Subject: New small robot arm for our dealers

Hello all,

We make light automation equipment and sell it through dealers to small workshops. They keep asking for a six-axis collaborative robot arm with a two-finger electric gripper, on its own mounting plate, to load machines and hand over parts. We expect to sell 1,000 a year. Buyers compare prices, but they also expect it to last: a middle-priced product.

It has to carry a 2 kg part in the gripper at 625 mm, measured from the shoulder to the last wrist axis, and turn its joints at 135°/s. It should return to a point within 0.1 mm. The base and the tool must each turn at least 300° either way. Each jaw should travel 18.5 mm in under a second and press with 50 N.

The arm stands on a tool cart. Four M8 bolts come up through the cart's top on a 50 mm square, and there is room for a footing 160 mm square, apart from the cable's plug. One person lifts it on, so arm, gripper and plate may weigh 14 kg at most. The tool face must be ISO 9409-1-50-4-M6.

Our controller gives 48 V DC, 600 W and more for short peaks, and talks over CAN. Its cable has a four-pole M17 plug. The stop button cuts the 48 V; the arm must then stay where it is and keep hold of its part.

People work beside it without a fence. They lead it by hand to teach it, it must stop when it touches someone, and no lead may hang where a sleeve can catch it. Coolant splashes and dust call for IP54. A dealer must be able to change one joint with hand tools.

We machine, cut sheet, mould plastics and assemble in house, and have steady suppliers for castings, forgings, extrusions, gears, springs, rubber, circuit boards and finishing.

Regards,
Product management

---

**What the shoulder has to hold**

The shoulder at full stretch is the hardest case. Part and gripper (0.6 kg) give (2 + 0.6) × 9.81 × 0.625 = 16 N m. I estimate the arm's own weight at another 27 N m, so J2 holds about 43 N m. The elbow holds about 20 N m by the same estimate. At the wrist the part can hang √(120² + 208²) = 240 mm from J4, which gives 2 × 9.81 × 0.24 = 4.7 N m plus the weight of wrist and gripper.

A return within 0.1 mm at 625 mm means 0.16 mrad at the shoulder. That rules out play in the gears.

**Limbs that pass each other**

The lengths are 280 mm to the elbow, 225 mm to J4 and 120 mm on to J6: 625 mm in all. If both limbs lay in one plane, each about 40 mm in half width, then at a fold of 152° they would part only beyond 40 / sin 14° = 165 mm from the elbow. They would collide long before. So the upper arm lies to one side of J1, the forearm comes back over the base, and the wrist steps out again to the upper arm's side. At 152° J4 stands 225 × sin 28° = 106 mm from the upper arm's middle line, and the two half widths take 35 + 45 = 80 mm. The 26 mm between them leave a finger room; a fold of 156° would leave 12 mm, which can trap one.

**One joint module in three sizes**

A planetary gearhead with 3 arcmin of play would let the tool wander 625 × 0.00087 = 0.54 mm. I choose strain wave gears, 100:1, each with a crossed roller bearing, a frameless motor and a hollow shaft.

| | J1, J2 | J3 | J4 to J6 |
|---|---|---|---|
| Barrel | 90 mm | 80 mm | 70 mm |
| Motor | 0.6 N m | 0.35 N m | 0.15 N m |
| Joint, rated / peak | 45 / 90 N m | 26 / 52 N m | 10 / 22 N m |

The ratings count 75% gear efficiency: 0.6 × 100 × 0.75 = 45 N m. The middle gear is good for 31 N m, so it cannot serve the shoulder.

At 135°/s the rotors turn at 2,250 rpm. Their windings make 0.167 × √(2/3) × 236 = 32 V between phases, or 38 V with the rated load, which leaves room under 48 V. All joints at rated torque and full speed give 146 N m × 2.36 rad/s = 344 W, or 459 W at the rotors. That leaves 141 W of the supply for windings, boards, brakes and tool.

Eight M4 screws on a 50 mm circle join J2 to the shoulder housing. At about 4 kN each and a friction of 0.15 they carry 8 × 4,000 × 0.15 × 0.025 = 120 N m, against a peak of 90 N m. The wrist is tighter: six M3 screws on 25 mm carry 6 × 2,000 × 0.15 × 0.0125 = 22.5 N m against 22 N m, with a dowel beside them as reserve. Those 2% rest on an assumed preload and friction, so a slip test at the set tightening torque must come before release. If they slip, they need a higher strength class and more preload.

**Staying put, and feeling a touch**

Each rotor has a spring-applied brake that closes without power. At the shoulder it holds 0.8 × 100 = 80 N m against 43 N m, at the elbow 0.35 × 100 = 35 N m against 20 N m. Two absolute encoders, one on the rotor and one on the output, give position on both sides of the gear. Together with motor current they show a collision. The seams are 0.5 mm wide, too narrow for a finger. The hand-guiding key sits in the end cap, where the guiding hand already is.

**Hollow limbs at 1,000 a year**

The six housings are gravity die castings in A356, tempered to T6, with walls of 3.5 to 4 mm and a sand core for the room inside. Milling from solid could not reach the curved rooms, and pressure die casting would not take the sand cores. Milling is left to mating faces, bores, holes and marks. Each long link has a 4 mm web under its cover, which closes it to a tube; an open trough would twist far more.

The openings get moulded ABS covers on recessed M2.5 screws. Shells, plates and hubs of the modules are turned.

**Keeping splashes out**

Foam 1.2 mm thick is squeezed to 0.8 mm under the long covers. The caps close on EPDM beads, 1.6 mm high in a 1.2 mm gap. At each seam a rubber lip ring runs on the next link, and a lip seal behind it runs on the bearing's hardened collar.

**Wires through six turning joints**

A harness outside the arm would snag. Four loose cores, a power pair and a CAN pair, run through the hollow shafts from one drive board to the next. They are clamped at both ends of each tube and twist only between the clamps. A power core at J1 lies 2.5 mm off the middle, so a full turn over about 115 mm takes √(115² + 15.7²) − 115 = 1.1 mm. The cores lie in a loose wave that gives this length. Power cores are 16 AWG as far as J3's drive board, and 20 AWG beyond.

**One pinion for two jaws**

A left-and-right-hand screw would also centre the part, but it lies across the gripper. A 62 mm motor in line with it would fill the 63 mm by itself, and one along the gripper would need bevel gears. I stand the motor along the gripper's axis instead, with one pinion between two racks. Its pitch radius is 7.2 mm, so 1.1 N m gives 1.1 / 0.0072 / 2 = 76 N a jaw, or 51 N after a third is lost in the guides. At 35 rpm a jaw travels 18.5 mm in 0.7 s. To hold 2 kg the pads need a friction of 19.6 / (2 × 50) = 0.2, which dry rubber exceeds. A brake on this motor keeps the grip when power goes.

**What is bought**

Strain wave gears, motors, brakes, bearings, code rings, lip seals, O-rings, screws, connectors and the gripper's gear motor are bought. The boards are our own design.

**Building it, and changing a joint**

Each module is built, run in and calibrated on the bench, then screwed to a ledge in its housing. The next link is screwed on from inside, through its cover opening or open end, so no screw shows at a seam. Work starts at the upper arm with J2 and J3. Shoulder, J1 and base follow, and the arm is bolted to its plate. Then come forearm, wrist, caps and gripper. A dealer goes the same way back for one joint. For J1 the arm must come off its plate, because the base's screws are reached from below.

**Against the brief**

- 2 kg at 625 mm: not shown yet. J2 is at 43 of 45 N m, but on estimated weights. Those of arm and gripper must be summed from the drawn parts before release. Above 45 N m J2 needs a stronger motor; its gear is good for 52 N m. Aimed further out, the gripper can hold the part at 745 mm. That adds about 2 N m and uses up the rating, so with a full load the controller keeps the part within 625 mm of J2's axis, measured level. The gripper may still point down at full stretch.
- 135°/s: met by motor speed and voltage; the supply's margin is to be tested.
- Return within 0.1 mm: to be tested.
- Turning 300° either way: met, 360° at base and tool. There are no mechanical stops. Drive board and controller store the turn, and the cores depend on that.
- Jaws: travel met, 18.5 mm in 0.7 s. The 50 N is to be tested with the bellows on, since 51 N rests on the assumed guide loss. The hold on a 2 kg part that is wet or moves fast is to be tested. Fingers for such parts need a lip or notch that carries the part even if the pads slip. Two solid finger blanks for the same screws therefore come in the box, and the workshop mills them to its part. The model and its parts list don't have these blanks yet. The plain fingers are for dry parts that move slowly.
- Mass: met on estimates, 11 + 0.6 + 0.64 = 12.2 kg.
- Footing: met, 142 mm square, with M8 threads on the 50 mm square.
- Tool face: met, ISO 9409-1-50-4-M6.
- Controller: met, with an M17 socket, 48 V and CAN.
- Holding after a stop: met at rest, with seven brakes; the run-on from full speed is to be tested.
- Leading by hand: the key is there, at the wrist; how lightly the arm follows is to be tested. Stopping at a touch: to be tested, above all at the full fold. There J3's limit of 152° in the drive board leaves 26 mm between wrist and upper arm, and the controller keeps that gap when J4 or J5 swings wrist or gripper toward the upper arm.
- No hanging leads: met on the arm, missed at the gripper, whose lead loops outside to the tool socket. A short lead under a moulded guard, close against tool ring and gripper, must replace the loop. Tool socket and lead entry face opposite ways, so the entry has to move to the socket's side; how tightly the lead may bend there, and how the guard is held, must be worked out.
- IP54: to be tested for the arm and the gripper's motor room; missed at the jaw guides, which are open and need wiping and greasing. Rubber bellows must close them, with head and jaws redrawn to give the folds room; their drag comes off the 51 N and may call for a stronger gear motor.
- Changing a joint with hand tools: met by the layout; the time is to be tested.
- Price: not costed. Life: to be tested.

**Still open**

The model that follows doesn't have these yet, and both hold up its release:

- Guarded lead: people work beside the arm.
- Closed jaw guides: IP54 is asked for, and the jaws must still press with 50 N.

design.py (build123d, millimetres) builds the pieces and their assembly, and ends with product, the parts list, where each made piece names the folder of its shop programs. Its other words: bodies: what moves as one, the first standing still; joins: how the copies of a body hold; joints: a tree, each at 0 in the pose drawn; stops: copies that meet at the end of a range; couples: gears, screws, belts and cables; cables: drawn only; order: each copy with the way it comes from, and how far; show: about six seconds of the product at work; stands: false if it is held, hung or bolted down; mounted: what a wall, door or bench holds; yearly: how many are made in a year; spec: the ratings, loads, sizes and flows of such a product; drives: what moves each axis; tools: tool points with their payload. Part 1 of 4:

FILE: design.py
"""Six-axis collaborative arm, 625 mm reach and 2 kg payload, with a two-finger electric gripper, on a mounting plate."""

import functools
import math
from dataclasses import dataclass

from build123d import *


# ---------------------------------------------------------------- axes
SHOULDER_HEIGHT, UPPER_LENGTH, FORE_LENGTH = 223.4, 280, 225
WRIST_OFFSET, WRIST_LENGTH, FLANGE_OFFSET = 117.5, 120, 88
POSE = (90, -16, -126, 52, 90, 90)  # J1 to J6, from the arm standing straight up with the two marks of each joint in line
TRAVEL = (360, 180, 152, 360, 360, 360)  # each way; at J3's full fold a finger has room between wrist and upper arm
PAYLOAD, JOINT_SPEED, GEAR_RATIO, GEAR_EFFICIENCY = 2, 135, 100, 0.75
OVERLOAD = 2  # to speed up, a drive board gives twice its motor's rated current

# ---------------------------------------------------------------- fits and fasteners
SEAM, GAP, CAP_GAP = 0.5, 0.8, 1.2  # between two links; under a long cover; under a cap, where its gasket fills it
SLIP, EASY_SLIP, BOND, LEAD_IN = 0.03, 0.08, 0.04, 0.5  # play of a pilot; of a module in its housing; of a bonded seat; chamfer
CLEARANCE = {2.5: 2.9, 3: 3.4, 4: 4.5, 6: 6.6}
PITCH = {2.5: 0.45, 3: 0.5, 4: 0.7, 6: 1, 8: 1.25}
HEAD = {2.5: 4.5, 3: 5.5, 4: 7, 6: 10}
KEY = {2.5: 2, 3: 2.5, 4: 3, 6: 5}
COUNTERBORE, THREAD_DEPTH = {2.5: 5, 3: 6, 6: 11}, {2.5: 6, 3: 8}
FITTING = 8  # M8 x 1, of the tool socket and the lead's sleeve
FLAT_HEAD = 6.72  # ISO 10642 M3
DOWEL, DOWEL_HOLE, DOWEL_DEPTH, PRESS = 3, 3.02, 4, 0.02
DOWEL_WAY, DOWEL_PROUD = 3.2, 3  # its hole in pieces that a close spigot centres; how far it stands out of a deck
FLAT_PLAY = 0.2  # across the rotor shaft's flats, so that only its round seats centre
FINE_FIT, THIN_BOND = 0.01, 0.02  # grip of a ground seat, play of the gear's register and the encoder's journal; play of the encoder's bonded seats
CAM_FIT = 0.035  # grip of the wave generator's seat, r6 in its H7 bore
BOARD = 1.6
LONG_PILLAR, LOW_PILLAR, SPACER = 17, 4, 8
CORD, CORD_GROOVE = 1, (1.4, 0.75)  # a thin O-ring, and the width and depth of its groove in a face


# ---------------------------------------------------------------- joint modules
@dataclass(frozen=True)
class Plug:
    """A connector on a board."""
    name: str
    kind: str
    radius: float
    angle: float
    aside: float = 0

    place = property(lambda p: Rot(0, 0, p.angle) * Pos(p.radius, p.aside))
    depth = property(lambda p: CONNECTORS[p.kind][0])
    height = property(lambda p: CONNECTORS[p.kind][2])


CONNECTORS = {  # depth, width and height when mated; series
    "XT2": (5.2, 10.2, 16, "AMASS XT30, 15 A and 30 A peak"), "NF2": (6.5, 6, 15.6, "Molex Nano-Fit, 8 A"),
    "PL6": (7.7, 16, 2, "Molex Pico-Lock 2.0, 5 A"), "PL4": (7.7, 12, 2, "Molex Pico-Lock 2.0, 5 A"),
    "PH4": (4.5, 9.9, 8, "JST PH, 2 A"), "PH3": (4.5, 7.9, 8, "JST PH, 2 A"), "PH2": (4.5, 5.9, 8, "JST PH, 2 A"),
    "ZH8": (3.5, 13.5, 5.6, "JST ZH, 1 A"), "ZH4": (3.5, 7.5, 5.6, "JST ZH, 1 A"), "ZH2": (3.5, 4.5, 5.6, "JST ZH, 1 A"),
    "GH2": (4.3, 5.8, 7.3, "JST GH, latching, surface mount, 1 A"), "SH8": (5, 10, 3, "JST SH, 1 A")}
# The harness is four loose torsion cores, 0.05 mm strands in TPE: 48 V and 0 V with the CAN pair between them.
# Each of its plugs passes the cable tube on its own. It is clamped at both ends of the tube, and twists only between the clamps.
HARNESS = {"16 AWG": (2, 2.5), "20 AWG": (1.4, 1.8)}  # a power core's diameter, and its distance from the middle
BUS_CORE, BEND, WAVE = (1, 0.55), 3, 3  # the same for a CAN core; bend radius in diameters; sway of the slack in a cable tube


@dataclass(frozen=True)
class Bearing:
    bearing: str
    journal: float
    seat: float
    width: float
    inner_ring: float


@dataclass(frozen=True)
class Family(Bearing):
    """What sits on, in and behind the rotor shaft; modules with one rotor bearing share it."""
    name: str
    seal: float
    seal_width: float
    tube: float
    circlip: tuple  # DIN 471: diameter of the groove, and thickness
    snap_groove: float  # of the SW snap ring behind the rear bearing
    hub: float
    deck: float
    out_screw: tuple
    brake: float
    pillar_circle: float
    board: float
    board_stack: float  # between encoder board and drive board
    motor_notch: tuple  # depth and width, in the boards' edge
    plugs: tuple

    shaft_end = property(lambda f: f.tube + 4)
    flats = property(lambda f: f.shaft_end - 1)
    nose = property(lambda f: f.flats)
    nose_seal = property(lambda f: f.nose + 6)
    tube_end = property(lambda f: f.tube - 0.5)
    hub_seat = property(lambda f: f.tube + 3)
    hub_top = property(lambda f: f.deck - 0.5)
    tube_top = property(lambda f: f.hub_top - CONE_LENGTH - 0.5)
    magnet_seat = property(lambda f: math.floor(f.inner_ring))
    lip = property(lambda f: f.seat - 4)
    boss = property(lambda f: f.seat + 3.5)
    lead_circle = property(lambda f: f.brake + 3.6)

    def plug(self, name):
        return next(plug for plug in self.plugs if plug.name == name)


SMALL = Family("6803", 17, 26, 5, 19.9, "small", seal=23, seal_width=3, tube=12, circlip=(15.1, 1), snap_groove=16.4, hub=17, deck=5,
               out_screw=(3, 10), brake=34, pillar_circle=40, board=47, board_stack=10.5, motor_notch=(2, 6),
               plugs=(Plug("axle power", "NF2", 15.5, 180, 7), Plug("link power", "NF2", 17.5, 0), Plug("axle bus", "GH2", 10.2, 0),
                      Plug("link bus", "ZH2", 17.5, 0, 6.5), Plug("motor", "PH3", 15, 120), Plug("brake", "PH2", 15, 240),
                      Plug("panel", "ZH4", 20.5, 270)))
LARGE = Family("6804", 20, 32, 7, 23.8, "large", seal=26, seal_width=4, tube=14, circlip=(16.9, 1.2), snap_groove=19.2, hub=22, deck=6,
               out_screw=(4, 12), brake=42, pillar_circle=48, board=57, board_stack=9.5, motor_notch=(3, 9),
               plugs=(Plug("axle power", "XT2", 16, 180), Plug("link power", "XT2", 20, 0), Plug("axle bus", "GH2", 11.5, 0),
                      Plug("link bus", "ZH2", 20, 0, 9), Plug("motor", "PL6", 20, 120), Plug("brake", "PH2", 19, 240)))
ENCODER_BEARING = Bearing("6702", 15, 21, 4, 16.8)
PILLAR_ANGLES, LEAD_SLOT = (60, 180, 300), (5, 40)  # width and angle of the slot that the motor's plug passes
# Each encoder is absolute: a ring with a track of 32 and one of 31 pole pairs, read by an iC-MU nonius sensor. The rotor's ring faces the
# front of the encoder board, the output's its back. Such a field falls tenfold in 0.94 mm, so a sensor gets 0.2% of it from the other ring.
POLE_PAIRS, POLE, TRACKS_APART, SENSOR_HEIGHT, AIR_GAP = 32, 1.28, 3.6, 0.9, 0.4
SENSOR_RADIUS = POLE_PAIRS * POLE / math.pi - TRACKS_APART / 2
CODE_RING, CODE_MAGNET, CODE_SEAT = 30, (17, 29), 15.5
CODE_FACE = SENSOR_HEIGHT + AIR_GAP  # this and the next heights count from the encoder board
CODE_STEEL, CODE_BACK = CODE_FACE + 0.6, CODE_FACE + 1.6
SHAFT_FOOT, CARRIER_FACE, TUBE_FOOT, HUB_FOOT = 2.5, 3.5, 6.6, 8.2
STACK_HEADER, CARRIER_WALL, CARRIER_LIP, CARRIER_POST, CARRIER_RIB = (19, 330), 1.8, 1, 5.8, (2.2, 2.5)
SNAP_RING = (1.75, 1.2)  # width and thickness
CONE, CONE_LENGTH, CONE_SQUEEZE, CORE_SQUEEZE, SLIT = (12, 14.5), 4, 0.4, 0.2, 0.3  # of the bush that grips the harness in the output hub
CLAMP_CIRCLE, CLAMP_ANGLES, CLAMP_DISC, CLAMP_ARM = 29, (60, 240), 18, 6
SEAM_REBATE, SEAM_SQUEEZE, LIP_SQUEEZE = 2, 0.4, 0.4  # depth of the seam ring's seat; what its foot and its lip give


@dataclass(frozen=True)
class Module:
    """A joint module. Its z runs toward the output, from the ledge of the housing that it is screwed to."""
    size: int
    family: Family
    barrel: float
    ledge: float
    bolts: int
    bolt_length: int
    stator: float
    stack: float
    rotor: float
    cup: float
    cup_length: float
    flange: float
    gear_face: float
    plate_top: float
    spline_top: float
    bolt_seat: float
    web: float  # of the output ring, over the cup
    out_bolts: int
    out_circle: float
    motor_torque: float
    motor_amps: float
    brake_torque: float
    gear_torque: tuple  # rated and peak
    from_behind: bool = False  # its bolts go in from the cover's side, so that each wrist joint parts on its own

    rated = property(lambda m: min(m.gear_torque[0], int(m.motor_torque * GEAR_RATIO * GEAR_EFFICIENCY)))
    peak = property(lambda m: min(m.gear_torque[1], int(OVERLOAD * m.motor_torque * GEAR_RATIO * GEAR_EFFICIENCY)))
    radius = property(lambda m: m.barrel / 2)
    pilot = property(lambda m: m.barrel - 7)
    reducer = property(lambda m: m.barrel - 8)
    sleeve = property(lambda m: m.barrel - 6.4)  # the next link's bore, which runs clear of the reducer
    bolt_circle = property(lambda m: m.barrel - 14.5)
    throat = property(lambda m: m.barrel - 20.6)
    collar = property(lambda m: m.barrel - 21)  # of the crossed roller bearing, hardened and ground: the dust seal's lip runs on it
    seal_seat = property(lambda m: m.collar + 9)
    shell = property(lambda m: m.barrel - 21.4)
    race = property(lambda m: round(0.9 * m.collar))
    register = property(lambda m: m.cup + 8)
    gear_seal = property(lambda m: m.register + 3)
    rebate = property(lambda m: m.barrel - 3)
    cam_foot = property(lambda m: m.plate_top + 0.5)
    stub_top = property(lambda m: m.spline_top + 3)
    cup_top = property(lambda m: m.cam_foot + m.cup_length)
    nose_top = property(lambda m: m.cup_top - 0.5)
    face = property(lambda m: m.cup_top + m.web)
    seal_foot = property(lambda m: m.plate_top - m.family.seal_width)
    front_bearing = property(lambda m: m.seal_foot - SPRING_ROOM - m.family.width)
    stack_foot = property(lambda m: STACK_TOP - m.stack)
    boss_top = property(lambda m: m.stack_foot - 0.5)  # both bearings reach in under the coils' ends
    shoulder = property(lambda m: m.boss_top - 1)  # of shell and shaft, for the rear bearing
    floor = property(lambda m: m.stack_foot - COIL_END - 1)
    rear_bearing = property(lambda m: m.shoulder - m.family.width)
    brake_face = property(lambda m: m.rear_bearing - BRAKE_SPIGOT)
    rear = property(lambda m: m.brake_face + NIP)
    flats_top = property(lambda m: m.brake_face - 10.5)
    encoder_board = property(lambda m: m.brake_face - BRAKE_FLANGE - LONG_PILLAR)
    shaft_foot = property(lambda m: m.encoder_board + SHAFT_FOOT)
    encoder_back = property(lambda m: m.encoder_board - BOARD)
    drive_board = property(lambda m: m.encoder_back - m.family.board_stack)
    back = property(lambda m: m.drive_board - BOARD)


SIZE_20 = Module(20, LARGE, barrel=90, ledge=10, bolts=12, bolt_length=45, stator=65, stack=12, rotor=42, cup=51, cup_length=29,
                 flange=4, gear_face=6, plate_top=9, spline_top=17, bolt_seat=36, web=7, out_bolts=8, out_circle=50,
                 motor_torque=0.6, motor_amps=3.6, brake_torque=0.8, gear_torque=(52, 107))
SIZE_17 = Module(17, LARGE, barrel=80, ledge=10, bolts=8, bolt_length=40, stator=55, stack=10, rotor=35, cup=43, cup_length=26.5,
                 flange=4, gear_face=6, plate_top=9, spline_top=16, bolt_seat=31, web=7, out_bolts=6, out_circle=42,
                 motor_torque=0.35, motor_amps=2.1, brake_torque=0.35, gear_torque=(31, 70))
SIZE_14 = Module(14, SMALL, barrel=70, ledge=5, bolts=6, bolt_length=25, stator=45, stack=8, rotor=28, cup=36, cup_length=23.5,
                 flange=3, gear_face=4.5, plate_top=7, spline_top=13, bolt_seat=28, web=6, out_bolts=6, out_circle=25,
                 motor_torque=0.15, motor_amps=0.9, brake_torque=0.15, gear_torque=(10, 30), from_behind=True)
MODULES = (SIZE_20, SIZE_17, SIZE_14)
SPOT_FACE, BRAKE_FLANGE, SPRING_ROOM, COIL_END, DUST_SEAL, NOSE_SEAL, HUB_SPIGOT = 0.5, 3, 0.8, 3, 5, 3, 5.5
STACK_TOP, BRAKE_SPIGOT, NIP = -3.5, 1.5, 0.1  # the brake's flange stays a nip off the shell, so that its spigot clamps the rear bearing
CEILING = STACK_TOP + COIL_END + 1
TIE_BORE, TIE_SEAT, BRACKET, GROMMET, GROMMET_NECK, CABLE_TIE = 5, 1.6, 1.5, 12, (9, 1, 4.4), (2.5, 1)  # neck: diameter, foot and top


# ---------------------------------------------------------------- housings; each is symmetric about y = 0 and has its cover toward +z
@dataclass(frozen=True)
class Port:
    """The mouth of a barrel: a seat, whose ledge carries a module, or a deck, which is screwed to a module's output."""
    module: Module
    mouth: tuple
    outward: tuple
    dowel_side: tuple
    depth: float

    plane = property(lambda p: Plane(p.mouth, p.dowel_side, p.outward))


def deck_for(seat, mouth, outward, dowel_side):
    return Port(seat.module, mouth, outward, dowel_side, seat.module.face - seat.depth - SEAM)


@dataclass(frozen=True)
class Elbow:
    """Two barrels at right angles, along -x and -z, with a fluted cap on the dome."""
    radius: float
    wall: float
    bend: float
    seat: Port
    deck: Port
    window: tuple  # x, z and corner radius round the cap's opening
    screws: tuple

    rim = property(lambda e: e.window[1][1])


@dataclass(frozen=True)
class Link:
    """Two barrels along -z and the round-bellied beam between them; the cover's rim is z = 0."""
    length: float
    wall: float
    root: Port
    tip: Port
    belly: float
    waist: float
    crown: float
    screws: tuple

    def half_width(self, x):
        return self.root.module.radius + (self.tip.module.radius - self.root.module.radius) * min(max(x / self.length, 0), 1)


def both_sides(*points):
    return tuple((x, side * y) for x, y in points for side in ((1, -1) if y else (1,)))


UP, DOWN, AHEAD, BEHIND, LEFT, RIGHT = (0, 0, 1), (0, 0, -1), (1, 0, 0), (-1, 0, 0), (0, 1, 0), (0, -1, 0)
BASE_HEIGHT, J2_SEAM, J3_SEAM, J4_SEAM, J5_SEAM, J6_SEAM = 130, 72, 61, 48, 66, 45  # J2 to J4 sideways from J1; J5 from J4; J6 from J5
UPPER_RIM, FORE_RIM = 137, -12  # sideways from J1

J1_SEAT = Port(SIZE_20, (BASE_HEIGHT + SEAM - SHOULDER_HEIGHT, 0, 0), BEHIND, DOWN, 6)
J2_SEAT = Port(SIZE_20, (0, 0, J2_SEAM - UPPER_RIM), DOWN, AHEAD, 9)
J3_SEAT = Port(SIZE_17, (UPPER_LENGTH, 0, J3_SEAM - UPPER_RIM), DOWN, BEHIND, 9)
J4_SEAT = Port(SIZE_14, (FORE_LENGTH, 0, FORE_RIM - J4_SEAM), DOWN, BEHIND, 8)
J5_SEAT = Port(SIZE_14, (0, 0, -J5_SEAM), DOWN, BEHIND, 18)
J6_SEAT = Port(SIZE_14, (-J6_SEAM, 0, 0), BEHIND, DOWN, 18)
J1_DECK = deck_for(J1_SEAT, (0, 0, BASE_HEIGHT), UP, AHEAD)
J2_DECK = deck_for(J2_SEAT, (0, 0, SEAM - J2_SEAM), DOWN, AHEAD)
J3_DECK = deck_for(J3_SEAT, (0, 0, FORE_RIM - J3_SEAM + SEAM), DOWN, AHEAD)
J4_DECK = deck_for(J4_SEAT, (J4_SEAM + SEAM - WRIST_OFFSET, 0, 0), BEHIND, DOWN)
J5_DECK = deck_for(J5_SEAT, (0, 0, J5_SEAM + SEAM - WRIST_LENGTH), DOWN, AHEAD)
J6_DECK = deck_for(J6_SEAT, (0, 0, J6_SEAM + SEAM - FLANGE_OFFSET), DOWN, AHEAD)

SHOULDER = Elbow(45, 4, bend=55, seat=J1_SEAT, deck=J2_DECK, window=((-49.5, 60, 0), (-47.5, 4, 12), (60, 4, 0), (60, 60, 0)),
                 screws=both_sides((4, 35), (-29, 35)))
WRIST = Elbow(35, 3.5, bend=48, seat=J5_SEAT, deck=J4_DECK, window=((-35.5, 50, 0), (-33, 3, 8), (2, 3, 10), (50, -27, 0), (50, 50, 0)),
              screws=both_sides((-8, 28.5), (-21, 28.5)))
UPPER_ARM = Link(UPPER_LENGTH, 4, J2_SEAT, J3_SEAT, belly=49, waist=7, crown=29,
                 screws=both_sides((-37, 0), (14, 36.5), (145, 34.5), (301, 26)))
FOREARM = Link(FORE_LENGTH, 4, J3_DECK, J4_SEAT, belly=33, waist=3, crown=27, screws=both_sides((-32, 0), (14, 31.5), (118, 29.5), (243.5, 22)))
BLEND = 15  # between a barrel and the beam
LUG_WIDTH, LUG_DEPTH, LUG_THREAD, CAST_FILLET = 7.4, 11, 8, 1.6
PILOT_SEAT, PILOT_DEPTH = 5.3, 2  # two bosses of each cap enter their lugs, and hold the cap's arch against its gasket
WEB, WEB_DROP, WEB_CLEAR = 4, 1, 2  # it closes each long link to a tube, under the cover
TICK = (7, 1.2, 0.5)  # length, width and depth of the marks by which a joint is set to its reference

COVER_WALL, WELL, WELL_FLOOR, BOSS, DRAFT = 2.8, 5.2, 2.8, 8.2, 0.0175
COVER_HOLE = 3.1  # ISO 273 coarse for M2.5, which takes up the scatter of a moulding's length
FOAM, GASKET, GASKET_WEB = 1.2, 1.6, 1.1  # in the gap, foam is squeezed 33% and a rubber bead 25%
# Each ridge of the flutes: place across the cover, sway and phase. The ridges run from end to end
LONG_FLUTES = ((-0.68, 0.03, 90), (-0.42, 0.06, 320), (-0.17, 0.03, 330), (0.13, 0.02, 310), (0.34, 0.03, 330), (0.55, 0.05, 240), (0.7, 0.01, 180))
CAP_FLUTES = ((-0.7, 0.01, 180), (-0.5, 0.02, 180), (-0.25, 0.06, 190), (-0.04, 0.03, 200), (0.2, 0.04, 50), (0.46, 0.05, 210), (0.68, 0.01, 180))
APRON_FLUTES = ((-0.55, 0.02, 0), (-0.2, 0.08, 40), (0.16, 0.08, 200), (0.55, 0.02, 0))

TEE_BEND, TEE_TOP, TEE_RIM, APRON_END, CAP_EDGE = 44.5, 60, 47.5, -21, 5
TEE_WINDOW = ((APRON_END, 50, 0), (APRON_END, 4, 8), (TEE_RIM, 2, 8), (TEE_RIM, -50, 0), (75, -50, 0), (75, 50, 0))
TEE_SCREW_CIRCLE, TEE_SCREW_ANGLES = 51, (-70, 70)
TONGUE, TONGUE_HOLE, TONGUE_ANGLES = (2.9, 1.3), 3.3, (165, 195)  # they hold the apron down on its gasket
LIGHT_RING, PANEL, PANEL_DEPTH, PANEL_THICK, PANEL_DOME = 58, 47, 2.8, 1.3, 2
PANEL_LAND, PANEL_HOLLOW = 4, 2.2  # where the panel is bonded to the light ring, and the room between them
GATE_STUB, GATE_AT = 2, (7.3, 0)  # the light ring's gate, which stands in that room
PANEL_OPENING, COLLAR, HOOKS, HOOK_WIDTH, BARB, PANEL_SEAL, REBATE = 38.5, 7, 4, 5.5, 0.5, 1.5, 1.9
SEAL_LEAD, SEAL_LEAD_ANGLE = 0.9, 18  # the cones that lead the panel's O-ring onto the light ring and into the cap (ISO 3601-2)
SEAL_FLARE = SEAL_LEAD * math.tan(math.radians(SEAL_LEAD_ANGLE))
SHUT_OFF, ROOT_FILLET = 3.5, 1.1  # lean of the faces on which mould steel meets; round at the roots of the end cap's ribs and collar
BARB_RAMP = 1  # 30 degrees to the pull
BUTTON, BUTTON_BOARD, BUTTON_BOSSES, BUTTON_DROP, SWITCH_HEIGHT = (20, 11), 34, 10.5, 6, 4.3
BUTTON_SKIRT, SKIRT_SQUEEZE, SWITCH_GAP = (1.3, 2.5), 0.4, 0.4
TRIM_WIDTH, TRIM_THICK = 6.2, 1.3

FOOT_ROWS = ((17, 58, 4), (29, 53.5, 3.4), (41, 50, 3), (53, 47.8, 2.65), (65, 46.3, 2.35), (77, 45.5, 2.15), (89, 45.1, 2.04), (101, 45, 2),
             (113, 45, 2), (125, 45, 2))  # z, half width, squareness
BASE_WALL, FOOT_BOLTS, FOOT_SEAT, FOOT_RECESS, FOOT_POST, FOOT_RIM = 4, 82, 14, 11, 8.5, 6
FOOT_DOWELS, INLET, INLET_HEIGHT, INLET_FACE, INLET_WALL = ((0, 51), (0, -51)), 17.5, 14, 54, 9
SOCKET_FLANGE, SOCKET_SCREWS, SOCKET_SEAL = (25.7, 2.8), 19.8, (19, 1.5)  # the square flange of an M17 panel socket
ARM_CABLE, ARM_PLUG, PLUG_THREAD, PLUG_FLOOR, SOCKET_LENGTH = 7, 21, 17, 42, 15  # M17 circular connectors
PLATE, PLATE_THICK, PLATE_CORNER, CART_BOLTS = 142, 12, 5, 50  # the cart's bolts come from below

# ---------------------------------------------------------------- tool end; z runs outward from the flange face
FLANGE, FLANGE_CIRCLE, FLANGE_RECESS, FLANGE_DOWEL = 63, 50, 31.5, 6  # ISO 9409-1-50-4-M6
FLANGE_DOWEL_HOLE = FLANGE_DOWEL + 0.01  # H7
FLANGE_THICK, FLANGE_PROUD, RECESS_DEPTH, FLANGE_SCREW_CIRCLE, FLANGE_SCREW_SEAT = 9, 6.5, 6.2, 55, -3.3
TOOL_ROOM, TOOL_PILLARS, FLANGE_GASKET = 46, 19, 59
SOCKET_Z, SOCKET_FLAT, SOCKET_FLAT_END, SOCKET_BLEND = -14.5, 33, -24, 3
TOOL_LEAD, INLINE_LENGTH, INLINE_GROOVES = 5, 80, (22, 24.5, 27)

GRIPPER, GRIPPER_FLATS, GRIPPER_CORNER, WAIST = 63, 44, 10, (27, 46)
ADAPTER_TOP, LID_TOP, EAR_TOP, BODY_TOP, HEAD_TOP, FACE_TOP, FINGER_TOP = 5, 8.5, 16.5, 68, 93.5, 95, 127
EAR_WIDTH, EAR_INSIDE, EAR_SCREWS, EAR_SCREW_Z, EAR_SEAT, EAR_LEAD_IN, ADAPTER_SEAT = 30, 25, 7.3, 12.5, 28.5, 0.8, 2.5
BODY_ROOM, BODY_SCREWS, GRIPPER_PILLAR, COUNTERSINK = (47, 36, 8), 27, (16.5, 11.5), 6.9
LEAD_Z, LAMP_Z, LAMP, SLEEVE_FACE, SLEEVE_SPOT, NOTCH_TOP = 27, 37, 4, 30.5, 13, EAR_TOP + 0.2
HEAD_RELIEF, HEAD_SPIGOT, LID_RIM, HEAD_SCREW_SEAT, KEYWAY, STOP_GROOVE = (9, 1.2), 2, 1.5, 72, (4, 2), 2.5
MOTOR, MOTOR_FACE, MOTOR_PILOT, MOTOR_SCREWS, MOTOR_SCREW_SEAT = 32, 77, 13, 13, 82
GEARHEAD_LENGTH, FLAT_MOTOR_LENGTH, MOTOR_BRAKE = 33, 17, (24, 12)  # three planetary stages, flat motor and brake in a row
TOOTH, TEETH, BACKLASH, PINION_FOOT, PINION_TOP, PINION_BORE = 0.8, 18, 0.06, 85, 93, 6
PITCH_RADIUS = TOOTH * TEETH / 2
TEETH_WALL, PINION_ROOM, MOTOR_ROOM = PITCH_RADIUS - 1.5 * TOOTH, 2 * PITCH_RADIUS + 3, MOTOR + 1
RACK_ENDS, POST_START, GUIDE, GUIDE_FLOOR, TEETH_FLOOR, PLAY = (-25.1, 7.5), -5.5, (9, 16), 81, 84, 0.05  # jaw shut
GUIDE_MIDDLE, POST_TOP = sum(GUIDE) / 2, FACE_TOP + 0.3
FINGER_SCREWS, FACE_SCREWS = ((-2.5, GUIDE_MIDDLE), (4.5, GUIDE_MIDDLE)), both_sides((-12, 19), (12, 19))
FINGER_WIDTH, FINGER_BACK, TIP_CORNER, NECK, PAD = 14, 10.5, 2, (103, 113), 1
FINGER_FOOT, FINGER_TOE, TOE_CORNER, FINGER_SEAT = 7, -6.5, 3, 4
JAW_STROKE, JAW_FORCE, GRIP_TORQUE, BLOCK = 18.5, 50, 1.1, (20, 20, 28)  # a third of the torque is lost in the guides
JAW_OPEN = BLOCK[0] / 2 - 0.1  # the pads give


# ================================================================ shapes that many pieces share
def polar(radius, angle):
    return radius * math.cos(math.radians(angle)), radius * math.sin(math.radians(angle))


def on_circle(diameter, angles):
    return [polar(diameter / 2, angle) for angle in angles]


def bolt_circle(diameter, count):
    """Evenly spaced holes that leave the x axis free for a dowel."""
    return on_circle(diameter, [(k + 0.5) * 360 / count for k in range(count)])


def rod(diameter, z0, z1):
    return Solid.make_cylinder(diameter / 2, abs(z1 - z0), Plane.XY.offset(min(z0, z1)))


def rods(points, diameter, z0, z1, plane=Plane.XY):
    return [plane.location * Pos(x, y) * rod(diameter, z0, z1) for x, y in points]


def tapers(points, diameter, z0, z1, plane=Plane.XY):
    """Drafted pins or bosses: this diameter at z0, growing up to z1."""
    return [plane.location * Pos(x, y, z0) * Solid.make_cone(diameter / 2, diameter / 2 + DRAFT * (z1 - z0), z1 - z0) for x, y in points]


def tapped(points, size, depth, plane):
    """Blind threads into a face, each with the run-out of its tap drill."""
    hole = rod(size, 0.5, -depth).fuse(rod(size - PITCH[size], 0, -depth - 3 * PITCH[size]))
    return [plane.location * Pos(x, y) * hole for x, y in points]


def chamfered(profile):
    """Corners (diameter, z) or (diameter, z, chamfer) of a turned section, as points (radius, z)."""
    corners, points = [Vector(c[0] / 2, c[1]) for c in profile], []
    for k, (corner, given) in enumerate(zip(corners, profile)):
        beside = (corners[k - 1], corners[(k + 1) % len(corners)])
        points += [corner + (other - corner).normalized() * given[2] for other in beside] if len(given) > 2 else [corner]
    return [(round(p.X, 4), round(p.Y, 4)) for p in points]


def turned(*profile):
    with BuildPart() as body:
        with BuildSketch(Plane.XZ):
            with BuildLine():
                Polyline(chamfered(profile), close=True)
            make_face()
        revolve(axis=Axis.Z)
    return body.part


def ring(inside, outside, z0, z1):
    return turned((inside, z0), (outside, z0), (outside, z1), (inside, z1))


def make_o_ring(bore, cord):
    with BuildPart() as seal:
        Torus((bore + cord) / 2, cord / 2)
    return seal.part


def rounded_outline(corners, inset=0):
    """A face through corners (x, y, radius), drawn in by inset."""
    with BuildSketch() as outline:
        with BuildLine():
            Polyline([c[:2] for c in corners], close=True)
        make_face()
        for x, y, radius in corners:
            if radius:
                fillet(outline.vertices().sort_by_distance((x, y, 0))[0], radius)
        if inset:
            offset(amount=-inset, kind=Kind.INTERSECTION)
    return outline.face()


def window(corners, inset=0):
    """The room of a cap, right across its housing."""
    return Solid.extrude(Plane.XZ.offset(60) * rounded_outline(corners, inset), (0, 120, 0))


def flatted(family, z0, z1):
    """The bore for the rotor shaft's end with its two driving flats."""
    with BuildPart() as end:
        with BuildSketch(Plane.XY.offset(z0)):
            Circle(family.shaft_end / 2)
            Rectangle(30, family.flats - BOND + FLAT_PLAY, mode=Mode.INTERSECT)
        extrude(amount=z1 - z0)
    return end.part


# ================================================================ skins
def half_disc(radius, centre, toward, normal):
    plane = Plane(centre, toward, normal)
    return plane * Face(Wire([Edge.make_three_point_arc((0, -radius), (radius, 0), (0, radius)), Edge.make_line((0, radius), (0, -radius))]))


def crook(radius, bend, along, down):
    """The inner side of a corner: half barrels along -x and -z, and the half torus that joins them."""
    level, upright = half_disc(radius, (-bend, 0, 0), DOWN, AHEAD), half_disc(radius, (0, 0, -bend), BEHIND, UP)
    with BuildPart() as body:
        revolve(level, Axis((-bend, 0, -bend), (0, 1, 0)), 90)
        with BuildSketch(Plane.XZ):
            Rectangle(bend, bend, align=Align.MAX)
            with Locations((-bend, -bend)):
                Circle(bend, mode=Mode.SUBTRACT)
        extrude(amount=radius, both=True)
        extrude(level, along - bend, BEHIND)
        extrude(upright, down - bend, DOWN)
    return body.part


def dome(radius, along, down, flare=0):
    """The outer side of a corner: half barrels along -x and -z, and the quarter ball that joins them."""
    top, side = half_disc(radius, (0, 0, 0), UP, AHEAD), half_disc(radius, (0, 0, 0), AHEAD, UP)
    with BuildPart() as body:
        extrude(top, along, BEHIND)
        revolve(top, Axis.Y, 90)
        if flare:
            add(Solid.make_cone(radius + flare * down, radius, down, Plane((0, 0, -down), (0, -1, 0), UP), 180))
        else:
            extrude(side, down, DOWN)
    return body.part


@functools.cache
def elbow_skin(elbow, inset=0):
    along, down = (-min(port.mouth[k] for port in (elbow.seat, elbow.deck)) for k in (0, 2))
    with BuildPart() as body:
        add(crook(elbow.radius - inset, elbow.bend, along, down))
        add(dome(elbow.radius - inset, along, down))
    return body.part


@functools.cache
def tee_skin(inset=0):
    radius, down = SIZE_14.radius - inset, -J5_DECK.mouth[2]
    with BuildPart() as body:
        add(crook(radius, TEE_BEND, J6_SEAM, down))
        extrude(half_disc(radius, J6_SEAT.mouth, UP, AHEAD), J6_SEAM + TEE_TOP, AHEAD)
        add(crook(radius, TEE_BEND, TEE_TOP, down).rotate(Axis.Z, 180))
    return body.part


@functools.cache
def link_skin(link, inset=0):
    """Half sections run up one barrel, round a blend, along the belly and down the other; flat flanks join them to the rim."""
    length, round_weights = link.length, (1, math.sqrt(0.5), 1)
    r0, r1, z0, z1 = link.half_width(0) - inset, link.half_width(length) - inset, link.root.mouth[2], link.tip.mouth[2]
    belly, waist, foot = inset - link.belly, -link.waist, -link.belly - BLEND
    start, end = link.half_width(0) + BLEND, length - link.half_width(length) - BLEND
    keel = ((r0, z0), (r0, foot), (r0, belly), (start, belly), (end, belly), (length - r1, belly), (length - r1, foot), (length - r1, z1))
    flank = ((0, z0), (0, foot), (0, waist), (start, waist), (end, waist), (length, waist), (length, foot), (length, z1))
    faces = []
    for side in (1, -1):
        net = [[(x, y := side * (link.half_width(x) - inset), z), (kx, y, kz), (kx, 0, kz)] for (x, z), (kx, kz) in zip(flank, keel)]
        edges = Wire.make_polygon([net[6][0], (length, side * r1, 0), (0, side * r0, 0), net[1][0]], close=False).edges()
        for rows, weights in ((net[1:4], round_weights), (net[3:5], (1, 1)), (net[4:7], round_weights)):
            faces.append(Face.make_bezier_surface(rows, [[a * b for b in round_weights] for a in weights]))
            edges.append(Edge.make_bezier(*[row[0] for row in rows], weights=list(weights)))
        faces.append(Face(Wire(edges)))
    rim = [Edge.make_line((0, side * r0, 0), (length, side * r1, 0)) for side in (1, -1)]
    for r, x, z, inward in ((r0, 0, z0, 1), (r1, length, z1, -1)):
        inner, outer = (Edge.make_three_point_arc((x, r, z), (x + way * r, 0, z), (x, -r, z)) for way in (inward, -inward))
        faces += [Face.extrude(inner, (0, 0, foot - z)), Face.extrude(outer, (0, 0, -z)), Face(Wire([inner, outer]))]
        rim.append(Pos(0, 0, -z) * outer)
    return Solid(Shell([*faces, Face(Wire(rim))])).fix()


def foot_skin(inset=0):
    """A rounded square that narrows upward into the round neck."""
    sections = []
    for z, half, n in FOOT_ROWS:
        ways = on_circle(2, [k * 360 / 32 for k in range(32)])
        points = [Vector(x, y) * (half - inset) / (abs(x) ** n + abs(y) ** n) ** (1 / n) + Vector(0, 0, z) for x, y in ways]
        sections.append(Face(Wire([Edge.make_spline(points, periodic=True, parameters=list(range(33)))])))
    with BuildPart() as body:
        loft(sections)
        extrude(body.faces().sort_by(Axis.Z)[0], FOOT_ROWS[0][0], DOWN)
    return body.part


def crown_skin(link, inset=0):
    """A long cover before its flutes: half ellipses along the link, turned about each axis at the ends."""
    sections = []
    for x in (0, link.length):
        with BuildSketch(Plane.YZ.offset(x)) as section:
            Ellipse(link.half_width(x) - inset, link.crown - inset)
            Rectangle(200, 100, align=(Align.CENTER, Align.MIN), mode=Mode.INTERSECT)
        sections.append(section.sketch.face())
    with BuildPart() as body:
        loft(sections, ruled=True)
        revolve(sections[0].split(Plane.ZX), Axis.Z, 180)
        revolve(sections[1].split(Plane.ZX), Axis((link.length, 0, 0), DOWN), 180)
    return body.part


def flutes(ridges, x0, x1, section):
    """Wavy scoops side by side, which fade out at both ends; section(x) is the half width and height of the crown."""
    wires = []
    for k in range(15):
        x, fade = x0 + (x1 - x0) * k / 14, 2 * (k / 7 - 1) ** 6
        half, height = section(x)
        across = [place + sway * math.sin(math.radians(phase + 360 * k / 14)) for place, sway, phase in ridges]
        sunk = lambda f, depth: Vector(x, f * half, height * math.sqrt(1 - f * f) - depth + fade)
        crests = [sunk(f, 0.25 if across[0] < f < across[-1] else -0.3) for f in across]
        scoops = [Edge.make_spline([p, sunk((f + g) / 2, 0.3 + 0.08 * half * (g - f)), q], parameters=[0, 1, 2])
                  for p, q, f, g in zip(crests, crests[1:], across, across[1:])]
        above = [crests[-1], (x, crests[-1].Y, height + 8), (x, crests[0].Y, height + 8), crests[0]]
        wires.append(Wire([*scoops, *Wire.make_polygon(above, close=False).edges()]))
    return Solid.make_loft(wires)


# ================================================================ castings
CLAMP_SCREWS = on_circle(CLAMP_CIRCLE, CLAMP_ANGLES)


def is_seat(port):
    return port in (J1_SEAT, J2_SEAT, J3_SEAT, J4_SEAT, J5_SEAT, J6_SEAT)


def port_bores(port):
    """Each bore from the mouth inward, and how deep it ends: a pilot and the ledge, or a sleeve, the dust seal's seat and the deck."""
    m, depth = port.module, port.depth
    if is_seat(port):
        return (m.pilot, depth), (m.throat, depth + m.ledge)
    return (m.sleeve, depth - DUST_SEAL), (m.seal_seat, depth), (m.family.hub, depth + m.family.deck)


def port_end(port):
    return port_bores(port)[-1][1]


def port_bolts(port):
    """The bolts of a port, and its dowel."""
    m = port.module
    circle, count = (m.bolt_circle, m.bolts) if is_seat(port) else (m.out_circle, m.out_bolts)
    return bolt_circle(circle, count), [(circle / 2, 0)]


def port_dowel_hole(port):
    """A ledge takes the dowel of its module. A deck has its own, so that no press bears on the reducer's rollers."""
    return DOWEL_HOLE if is_seat(port) else DOWEL - PRESS


def port_plug(port):
    """The metal behind a mouth, from which the ledge or deck is cut."""
    return port.plane.location * rod(port.module.barrel - 1, 1, -port_end(port))


def port_cuts(port):
    steps, (bolts, dowel), depth, end = port_bores(port), port_bolts(port), port.depth, port_end(port)
    shoulders = [corner for (wide, z), (narrow, _) in zip(steps, steps[1:]) for corner in ((wide, -z), (narrow, -z, LEAD_IN))]
    first, rebate = steps[0][0], port.module.rebate
    mouth = (((rebate, 1), (rebate, -SEAM_REBATE), (first, -SEAM_REBATE, LEAD_IN)) if is_seat(port)
             else ((first + 2 * LEAD_IN + 2, 1), (first, -LEAD_IN)))
    bores = turned((0, 1), *mouth, *shoulders, (steps[-1][0], -end - 0.5), (0, -end - 0.5))
    if is_seat(port) and port.module.from_behind:
        holes = rods(bolts, CLEARANCE[3], -depth, -end, port.plane) + rods(bolts, COUNTERBORE[3], SPOT_FACE - end, -end - 3, port.plane)
    else:
        holes = rods(bolts, 3 if is_seat(port) else CLEARANCE[port.module.family.out_screw[0]], -depth, -end - is_seat(port), port.plane)
    if not is_seat(port):
        holes += rods(CLAMP_SCREWS, 2.5, -depth, -end, port.plane)
    return [port.plane.location * bores, *holes, *rods(dowel, port_dowel_hole(port), -depth, -end, port.plane)]


def pilots(screws):
    """The two screws of a cap that stand nearest to its arch."""
    return screws[-2:]


def cap_screw_holes(screws, rim):
    seat = turned((0, -PILOT_DEPTH), (PILOT_SEAT, -PILOT_DEPTH), (PILOT_SEAT, -LEAD_IN), (PILOT_SEAT + 2 * LEAD_IN, 0), (0, 0))
    return tapped(screws, 2.5, LUG_THREAD, rim) + [rim.location * Pos(x, y) * seat for x, y in pilots(screws)]


def ticks(ports, side, back=0):
    """A mark beside each seam, on the flank at +y or -y."""
    length, width, depth = TICK
    with BuildPart() as marks:
        for port in ports:
            middle = port.plane.offset(-back - length / 2 - 0.5).origin + Vector(0, side * (port.module.radius + 0.1), 0)
            with BuildSketch(Plane(middle, port.outward, (0, -side, 0))):
                Rectangle(length, width + 0.3)
            extrude(amount=depth + 0.1, taper=48)
    return list(marks.solids())


def lugs(screws, plane, length=0):
    """A lug from each cover screw to the nearest wall, under the rim."""
    with BuildPart() as body:
        with BuildSketch(plane.offset(1)):
            for x, y in screws:
                angle = math.degrees(math.atan2(y, x - min(max(x, min(length, 0)), max(length, 0))))
                with Locations(Pos(x, y) * Rot(0, 0, angle) * Pos(6, 0)):
                    SlotCenterToCenter(12, LUG_WIDTH)
        extrude(amount=-LUG_DEPTH - 1)
    return body.solids()


def hollow(inner_skin, ports, bosses):
    """The room inside a casting."""
    with BuildPart() as room:
        add(inner_skin)
        for port in ports:
            add(port_plug(port), mode=Mode.SUBTRACT)
            if port not in (J3_DECK, J4_DECK, J5_DECK, J6_SEAT):  # these run out into a bend
                fillet(room.faces().filter_by(port.plane).sort_by_distance(port.mouth)[0].edges(), CAST_FILLET)
        add(bosses, mode=Mode.SUBTRACT)
    return room.solids().sort_by(SortBy.VOLUME)[-1]


FOOT_BOLT_POINTS = both_sides((FOOT_BOLTS / 2, FOOT_BOLTS / 2), (-FOOT_BOLTS / 2, FOOT_BOLTS / 2))
INLET_PLANE = Plane((INLET_FACE, 0, INLET_HEIGHT), UP, AHEAD)
SOCKET_SCREW_POINTS = both_sides((SOCKET_SCREWS / 2, SOCKET_SCREWS / 2), (-SOCKET_SCREWS / 2, SOCKET_SCREWS / 2))
TEE_RIM_PLANE = Plane((TEE_RIM, 0, 0), DOWN, AHEAD)
TEE_SCREWS, TONGUES = on_circle(TEE_SCREW_CIRCLE, TEE_SCREW_ANGLES), on_circle(SIZE_14.bolt_circle, TONGUE_ANGLES)
TICKS = {"Base": ((J1_DECK,), -1, TRIM_WIDTH), "Shoulder housing": ((J1_SEAT, J2_DECK), -1), "Upper arm": ((J2_SEAT, J3_SEAT), 1),
         "Forearm": ((J3_DECK, J4_SEAT), -1), "Wrist housing": ((J4_DECK, J5_SEAT), 1), "End housing": ((J5_DECK, J6_SEAT), 1)}


def inlet_outline(margin=0.5):
    """Round the socket's flange, and on down through the sole."""
    half = SOCKET_FLANGE[0] / 2 + margin
    return rounded_outline(((-INLET_HEIGHT - 6, -half, 3.2), (half, -half, 3.2), (half, half, 3.2), (-INLET_HEIGHT - 6, half, 3.2)))


def base_room():
    posts = [Pos(x, y) * Rot(0, 0, math.degrees(math.atan2(y, x))) * Solid.extrude(rounded_outline(((-FOOT_POST, -FOOT_POST, 8), (30, -FOOT_POST, 0),
            (30, FOOT_POST, 0), (-FOOT_POST, FOOT_POST, 8))), (0, 0, 90)) for x, y in FOOT_BOLT_POINTS]
    with BuildPart() as room:
        add(hollow(foot_skin(BASE_WALL), [J1_DECK], posts))
        add(ring(92, 160, -1, FOOT_RIM), mode=Mode.SUBTRACT)
        extrude(INLET_PLANE.offset(-INLET_WALL) * inlet_outline(BASE_WALL), 2 * INLET_WALL, AHEAD, mode=Mode.SUBTRACT)
    return room.part


def elbow_room(elbow):
    return hollow(elbow_skin(elbow, elbow.wall), (elbow.seat, elbow.deck), lugs(elbow.screws, Plane.XY.offset(elbow.rim), -100))


def link_web(link):
    """From barrel to barrel; round each axis it leaves an opening for screws and plugs."""
    with BuildPart() as web:
        with BuildSketch(Plane.XY.offset(-WEB_DROP)):
            Rectangle(link.length, 2 * link.half_width(0) - 2, align=(Align.MIN, Align.CENTER))
            for x in (0, link.length):
                with Locations((x, 0)):
                    Circle(link.half_width(x) + WEB_CLEAR, mode=Mode.SUBTRACT)
        extrude(amount=-WEB)
    return web.part


def link_room(link):
    return hollow(link_skin(link, link.wall), (link.root, link.tip), [*lugs(link.screws, Plane.XY, link.length), link_web(link)])


def tee_room():
    """The room ends flat at the back of J6's ledge: the crotch between the two barrels is solid."""
    crotch = J6_SEAT.plane.location * rod(2 * TEE_BEND, 1, -port_end(J6_SEAT))
    return hollow(tee_skin(WRIST.wall), (J6_SEAT, J5_DECK), [*lugs(TEE_SCREWS, TEE_RIM_PLANE), crotch])


def make_base():
    with BuildPart() as base:
        add(foot_skin())
        split(bisect_by=Plane.XY.offset(BASE_HEIGHT - TRIM_WIDTH), keep=Keep.BOTTOM)
        add(rod(SIZE_20.barrel - 2 * TRIM_THICK, BASE_HEIGHT - TRIM_WIDTH, BASE_HEIGHT))
        add(base_room(), mode=Mode.SUBTRACT)
        add(port_cuts(J1_DECK), mode=Mode.SUBTRACT)
        add(rods(FOOT_BOLT_POINTS, FOOT_RECESS, FOOT_SEAT, 80), mode=Mode.SUBTRACT)
        add(rods(FOOT_BOLT_POINTS, CLEARANCE[6], 0, FOOT_SEAT) + rods(FOOT_DOWELS, DOWEL_HOLE, 0, FOOT_RIM), mode=Mode.SUBTRACT)
        extrude(INLET_PLANE * inlet_outline(), INLET_WALL, AHEAD, mode=Mode.SUBTRACT)
        add([INLET_PLANE.location * rod(INLET, 0, -INLET_WALL), *tapped(SOCKET_SCREW_POINTS, 2.5, THREAD_DEPTH[2.5], INLET_PLANE)], mode=Mode.SUBTRACT)
        add(ticks(*TICKS["Base"]), mode=Mode.SUBTRACT)
    return base.part


def elbow_housing(elbow, marks):
    with BuildPart() as housing:
        add(elbow_skin(elbow))
        add(elbow_room(elbow), mode=Mode.SUBTRACT)
        add(window(elbow.window), mode=Mode.SUBTRACT)
        add(port_cuts(elbow.seat), mode=Mode.SUBTRACT)
        add(port_cuts(elbow.deck), mode=Mode.SUBTRACT)
        add(cap_screw_holes(elbow.screws, Plane.XY.offset(elbow.rim)) + ticks(*marks), mode=Mode.SUBTRACT)
    return housing.part


def link_housing(link, marks):
    with BuildPart() as housing:
        add(link_skin(link))
        add(link_room(link), mode=Mode.SUBTRACT)
        add(port_cuts(link.root) + port_cuts(link.tip), mode=Mode.SUBTRACT)
        add(tapped(link.screws, 2.5, LUG_THREAD, Plane.XY) + ticks(*marks), mode=Mode.SUBTRACT)
    return housing.part


def make_shoulder_housing():
    return elbow_housing(SHOULDER, TICKS["Shoulder housing"])


def make_upper_arm():
    return link_housing(UPPER_ARM, TICKS["Upper arm"])


def make_forearm():
    return link_housing(FOREARM, TICKS["Forearm"])


def make_wrist_housing():
    return elbow_housing(WRIST, TICKS["Wrist housing"])


def make_end_housing():
    with BuildPart() as housing:
        add(tee_skin())
        add(tee_room(), mode=Mode.SUBTRACT)
        add(window(TEE_WINDOW), mode=Mode.SUBTRACT)
        add(port_cuts(J6_SEAT), mode=Mode.SUBTRACT)
        add(port_cuts(J5_DECK), mode=Mode.SUBTRACT)
        add(rods(TONGUES, TONGUE_HOLE, -J6_SEAT.depth, -port_end(J6_SEAT), J6_SEAT.plane), mode=Mode.SUBTRACT)
        add(cap_screw_holes(TEE_SCREWS, TEE_RIM_PLANE) + ticks(*TICKS["End housing"]), mode=Mode.SUBTRACT)
    return housing.part


CART_BOLT_POINTS = both_sides((CART_BOLTS / 2, CART_BOLTS / 2), (-CART_BOLTS / 2, CART_BOLTS / 2))


def make_mounting_plate():
    with BuildPart() as plate:
        with BuildSketch():
            RectangleRounded(PLATE, PLATE, PLATE_CORNER)
        extrude(amount=-PLATE_THICK)
        chamfer(plate.edges().group_by(Axis.Z)[-1], LEAD_IN)
        for points, diameter in ((FOOT_BOLT_POINTS, 6), (CART_BOLT_POINTS, 8), (FOOT_DOWELS, DOWEL - PRESS)):
            add(rods(points, diameter, 0, -PLATE_THICK), mode=Mode.SUBTRACT)
    return plate.part


# ================================================================ covers, gaskets and trim
def cover_screw_holes(screws, rim, piloted=()):
    """The deeper hole in a pilot boss has draft."""
    deep = turned((0, -PILOT_DEPTH), (COVER_HOLE, -PILOT_DEPTH), (CLEARANCE[2.5], WELL_FLOOR), (0, WELL_FLOOR))
    return [rim.location * Pos(*screw) * (deep if screw in piloted else rod(COVER_HOLE, 0, WELL_FLOOR)) for screw in screws]

def shelled(outside, inside, keep, screws, rim, height, gap=GAP, piloted=()):
    """A cover: its wall, and for each screw a boss that stands on the housing's lug or in it, with a well for the head."""
    pilot = turned((0, -PILOT_DEPTH), (WELL, -PILOT_DEPTH, 0.2), (WELL, 0), (0, 0))
    with BuildPart() as room:
        add(inside)
        add(tapers(screws, BOSS, gap, height, rim), mode=Mode.SUBTRACT)
    with BuildPart() as cover:
        add(outside)
        add(keep, mode=Mode.INTERSECT)
        add(room.part, mode=Mode.SUBTRACT)
        add(rods(screws, WELL, 0, gap, rim) + [rim.location * Pos(x, y) * pilot for x, y in piloted])
        add(tapers(screws, WELL, WELL_FLOOR, height, rim), mode=Mode.SUBTRACT)
        add(cover_screw_holes(screws, rim, piloted), mode=Mode.SUBTRACT)
    return cover.part


def long_cover(link):
    def section(x):
        share = math.sqrt(1 - (max(-x, x - link.length, 0) / link.half_width(x)) ** 2)
        return link.half_width(x) * share, link.crown * share

    with BuildPart() as outside:
        add(crown_skin(link))
        add(flutes(LONG_FLUTES, -22, link.length + 20, section), mode=Mode.SUBTRACT)
    return shelled(outside.part, crown_skin(link, COVER_WALL), rod(3 * link.length, GAP, 50), link.screws, Plane.XY, link.crown)


def elbow_cap(elbow):
    def section(x):
        return (math.sqrt(elbow.radius**2 - max(x, 0) ** 2),) * 2

    with BuildPart() as outside:
        add(dome(elbow.radius, 60, 30, DRAFT))
        add(flutes(CAP_FLUTES, elbow.window[1][0] + 4, elbow.radius * 0.88, section), mode=Mode.SUBTRACT)
    return shelled(outside.part, dome(elbow.radius - COVER_WALL, 60, 30, DRAFT), window(elbow.window, CAP_GAP), elbow.screws,
                   Plane.XY.offset(elbow.rim), elbow.radius, CAP_GAP, pilots(elbow.screws))


def make_shoulder_cap():
    return elbow_cap(SHOULDER)


def make_upper_arm_cover():
    return long_cover(UPPER_ARM)


def make_forearm_cover():
    return long_cover(FOREARM)


def make_wrist_cap():
    return elbow_cap(WRIST)  # it reaches past the dome, so that a straight driver finds the J4 screws


def apron_rib(top):
    """Runs down inside the apron, and ends in a tongue that enters the housing's ledge."""
    edge, ledge, wall = APRON_END + CAP_GAP - TEE_RIM, port_end(J6_SEAT) - J6_SEAM - TEE_RIM, SIZE_14.radius - 1.5
    inner, outer = ((SIZE_14.bolt_circle + side * TONGUE[0]) / 2 for side in (-1, 1))
    with BuildPart() as rib:
        with BuildSketch(Plane.XZ):
            Polygon((inner - 0.8, top), (inner, ledge - 2), (inner + 0.6, ledge - 3), (outer - 0.6, ledge - 3), (outer, ledge - 2),
                    (outer + 0.03, ledge + 0.7), (outer + 1.5, ledge + 0.7), (outer + 1.6, edge + 0.5), (wall, edge + 0.5), (wall, top), align=None)
        extrude(amount=TONGUE[1] + 1, both=True)
        with BuildSketch(Plane.YZ):
            Polygon((-TONGUE[1] / 2, ledge - 3), (TONGUE[1] / 2, ledge - 3), (TONGUE[1] + 0.1, top), (-TONGUE[1] - 0.1, top), align=None)
        extrude(amount=SIZE_14.radius, mode=Mode.INTERSECT)
    return rib.part


def make_end_cap():
    top, end, barrel = TEE_TOP - TEE_RIM, APRON_END - TEE_RIM - 1, SIZE_14.barrel
    ledge, under, seat = top - PANEL_DEPTH, top - PANEL_DEPTH - 2, LIGHT_RING / 2 + 0.07
    with BuildPart() as outside:
        with BuildSketch(TEE_RIM_PLANE.location * Plane.XZ.location):
            add(rounded_outline(((0, end, 0), (barrel / 2, end, 0), (barrel / 2, 0, 0), (barrel / 2 - 0.25, top, CAP_EDGE),
                                 (seat + SEAL_FLARE, top, 0), (seat, top - SEAL_LEAD, 0), (LIGHT_RING / 2, ledge, 0), (0, ledge, 0))))
        revolve(axis=Axis.X)
        add(flutes(APRON_FLUTES, APRON_END + 3, TEE_RIM - 2, lambda x: (barrel / 2, barrel / 2 + 0.45)), mode=Mode.SUBTRACT)
    inside = turned((0, end - 1), (barrel - 4, end - 1), (barrel - 5.7, under, 1), (PANEL_OPENING + 2.8, under),
                    (PANEL_OPENING + 2.6, ledge - COLLAR), (PANEL_OPENING, ledge - COLLAR), (PANEL_OPENING - 0.2, top), (0, top))
    with BuildPart() as cap:
        add(shelled(outside.part, TEE_RIM_PLANE.location * inside, window(TEE_WINDOW, CAP_GAP), TEE_SCREWS, TEE_RIM_PLANE, top, CAP_GAP, TEE_SCREWS))
        add([TEE_RIM_PLANE.location * Rot(0, 0, angle) * apron_rib(under + 0.5) for angle in TONGUE_ANGLES])
        fillet(cap.edges(Select.NEW).filter_by_position(Axis.X, 0, TEE_TOP), ROOT_FILLET)
        fillet(cap.edges().sort_by_distance((TEE_RIM + under, 0, -PANEL_OPENING / 2 - 1.4)).filter_by(GeomType.CIRCLE)[0], ROOT_FILLET)
    return cap.part


def rim_outline(link, inset):
    r0, r1 = link.half_width(0) - inset, link.half_width(link.length) - inset
    with BuildSketch() as outline:
        with BuildLine():
            ThreePointArc((0, r0), (-r0, 0), (0, -r0))
            Line((0, -r0), (link.length, -r1))
            ThreePointArc((link.length, -r1), (link.length + r1, 0), (link.length, r1))
            Line((link.length, r1), (0, r0))
        make_face()
    return outline.face()


def make_link_gasket(link):
    with BuildPart() as gasket:
        extrude(rim_outline(link, 0.3), FOAM, UP)
        extrude(rim_outline(link, 3.5), FOAM, UP, mode=Mode.SUBTRACT)
    return gasket.part


def rim_band(skin, corners, outer, inner, height):
    with BuildPart() as band:
        add(skin(outer))
        add(window(corners), mode=Mode.INTERSECT)
        add(window(corners, height), mode=Mode.SUBTRACT)
        add(skin(inner), mode=Mode.SUBTRACT)
    return band.part


def cap_gasket(skin, corners):
    """Bonded to the housing's milled rim. Only its narrow, greased bead is squeezed, so that a plastic cap can hold it shut."""
    with BuildPart() as gasket:
        add(rim_band(skin, corners, 0.3, 3.2, GASKET_WEB))
        add(rim_band(skin, corners, 0.6, 1.7, GASKET))
    return gasket.part


def make_elbow_gasket(elbow):
    return cap_gasket(lambda inset: dome(elbow.radius - inset, 60, 30), elbow.window)


def make_end_gasket():
    return cap_gasket(lambda inset: Plane.YZ.location * rod(SIZE_14.barrel - 2 * inset, -J6_SEAM, TEE_TOP), TEE_WINDOW)


def make_trim_ring(module):
    bore = module.barrel - 2 * TRIM_THICK + 0.15
    return turned((bore + 0.12, 0), (module.barrel, 0), (module.barrel - 0.12, TRIM_WIDTH), (bore, TRIM_WIDTH))


def button_outline(grow=0):
    with BuildSketch() as outline:
        SlotOverall(BUTTON[0] + 2 * grow, BUTTON[1] + 2 * grow, rotation=90)
    return outline.face()


BUTTON_SCREWS = ((BUTTON_BOSSES, 0), (-BUTTON_BOSSES, 0))


def at_hooks(*corners):
    """A section (out from the collar's bore, z) at each of the light ring's hooks."""
    with BuildPart() as sector:
        with BuildSketch(Plane.XZ):
            Polygon([(PANEL_OPENING / 2 + out, z) for out, z in corners], align=None)
        revolve(axis=Axis.Z)
        with BuildSketch(Plane.XZ):
            Trapezoid(HOOK_WIDTH + 3 * COLLAR * math.tan(math.radians(SHUT_OFF)), 3 * COLLAR, 90 - SHUT_OFF, rotation=180)
        extrude(amount=PANEL_OPENING, mode=Mode.INTERSECT)
    return [Rot(0, 0, (k + 0.5) * 360 / HOOKS) * sector.part for k in range(HOOKS)]


def hook_slots():
    return at_hooks((-0.1, -COLLAR + 0.05), (BARB, -COLLAR - BARB_RAMP), (1.2, -COLLAR - BARB_RAMP), (1.8, REBATE), (-0.2, REBATE))


def make_light_ring():
    """Snaps into the cap's collar. The barbs are ramped both ways: a suction cup lifts it off the cap's screws."""
    floor, groove, tip = PANEL_DEPTH - PANEL_THICK, LIGHT_RING - 1.6 * PANEL_SEAL, -COLLAR - BARB_RAMP - 1.6
    with BuildPart() as guide:
        add(turned((0, 0), (groove - 2 * SEAL_FLARE, 0), (groove, SEAL_LEAD), (groove + 0.1, REBATE), (LIGHT_RING - 0.2, REBATE),
                   (LIGHT_RING - 0.3, PANEL_DEPTH), (PANEL + 0.4, PANEL_DEPTH), (PANEL + 0.3, floor), (0, floor)))
        add(at_hooks((-1.4, 0), (-1.25, tip), (-0.4, tip), (BARB, -COLLAR - BARB_RAMP), (BARB, 0)))
        add(hook_slots(), mode=Mode.SUBTRACT)
        with Locations(GATE_AT):
            add(turned((0, floor), (GATE_STUB + 0.1, floor), (GATE_STUB, PANEL_DEPTH), (0, PANEL_DEPTH)))
        add(tapers(BUTTON_SCREWS, 4.6, -BUTTON_DROP, 0))
        with Locations(BUTTON_SCREWS):
            add(turned((0, -BUTTON_DROP), (1.8, -BUTTON_DROP), (1.68, -0.4), (0, -0.4)), mode=Mode.SUBTRACT)
        extrude(button_outline(0.2), floor, UP, mode=Mode.SUBTRACT)
    return guide.part


def make_panel_seal():
    return make_o_ring(LIGHT_RING - 1.8 * PANEL_SEAL, PANEL_SEAL)


def panel_hollow():
    top, land = (0, PANEL_HOLLOW), (PANEL / 2 - PANEL_LAND, 0)
    with BuildPart() as room:
        with BuildSketch(Plane.XZ):
            with BuildLine():
                Polyline(top, (0, 0), land)
                TangentArc(top, land, tangent=(1, 0))
            make_face()
        revolve(axis=Axis.Z)
    return room.part


def make_button_panel():
    top, edge = (0, PANEL_THICK + PANEL_DOME), (PANEL / 2 - 0.05, PANEL_THICK)
    with BuildPart() as panel:
        with BuildSketch(Plane.XZ):
            with BuildLine():
                Polyline(top, (0, 0), (PANEL / 2, 0), edge)
                TangentArc(top, edge, tangent=(1, 0))
            make_face()
        revolve(axis=Axis.Z)
        add(panel_hollow(), mode=Mode.SUBTRACT)
        extrude(button_outline(0.2), PANEL_THICK + PANEL_DOME, UP, mode=Mode.SUBTRACT)
    return panel.part


def make_button():
    """A key on a membrane, flush with the panel; its skirt is squeezed between light ring and board, and seals the opening."""
    with BuildPart() as button:
        extrude(button_outline(), PANEL_DEPTH + PANEL_DOME, UP)
        fillet(button.edges().group_by(Axis.Z)[-1], 0.6)
        extrude(button_outline(BUTTON_SKIRT[1]), 0.6, DOWN)
        with BuildSketch(Plane.XY.offset(SKIRT_SQUEEZE)):
            add(button_outline(BUTTON_SKIRT[1]))
            add(button_outline(BUTTON_SKIRT[0]), mode=Mode.SUBTRACT)
        extrude(amount=BUTTON_DROP + 2 * SKIRT_SQUEEZE, dir=DOWN)
        add(rod(4, 0, SWITCH_HEIGHT + SWITCH_GAP - BUTTON_DROP))
    return button.part


# ================================================================ turned parts of the joint modules
def shell_profile(m):
    """The rear bearing goes in from behind, against a lip."""
    f = m.family
    return ((f.seat, m.rear, 0.3), (m.shell, m.rear, LEAD_IN), (m.shell, 0), (m.pilot - EASY_SLIP, 0, LEAD_IN), (m.pilot - EASY_SLIP, m.flange, 0.3),
            (m.stator, m.flange, 0.3), (m.stator, m.stack_foot), (m.stator - 2, m.stack_foot), (m.stator - 2, m.boss_top),
            (f.lip, m.boss_top), (f.lip, m.shoulder), (f.seat, m.shoulder))


def lead_slot(f):
    """The stator's leads go through it with their plug on."""
    width, angle = LEAD_SLOT
    with BuildSketch() as slot:
        with BuildLine(mode=Mode.PRIVATE):
            arc = CenterArc((0, 0), f.lead_circle / 2, -f.plug("motor").angle - angle / 2, angle)
        SlotArc(arc, width)
    return slot.face()


def tie_screws(m):
    """They keep motor and reducer together while the module is out of its housing."""
    return on_circle(m.bolt_circle, (360 / m.bolts, 360 / m.bolts + 180))
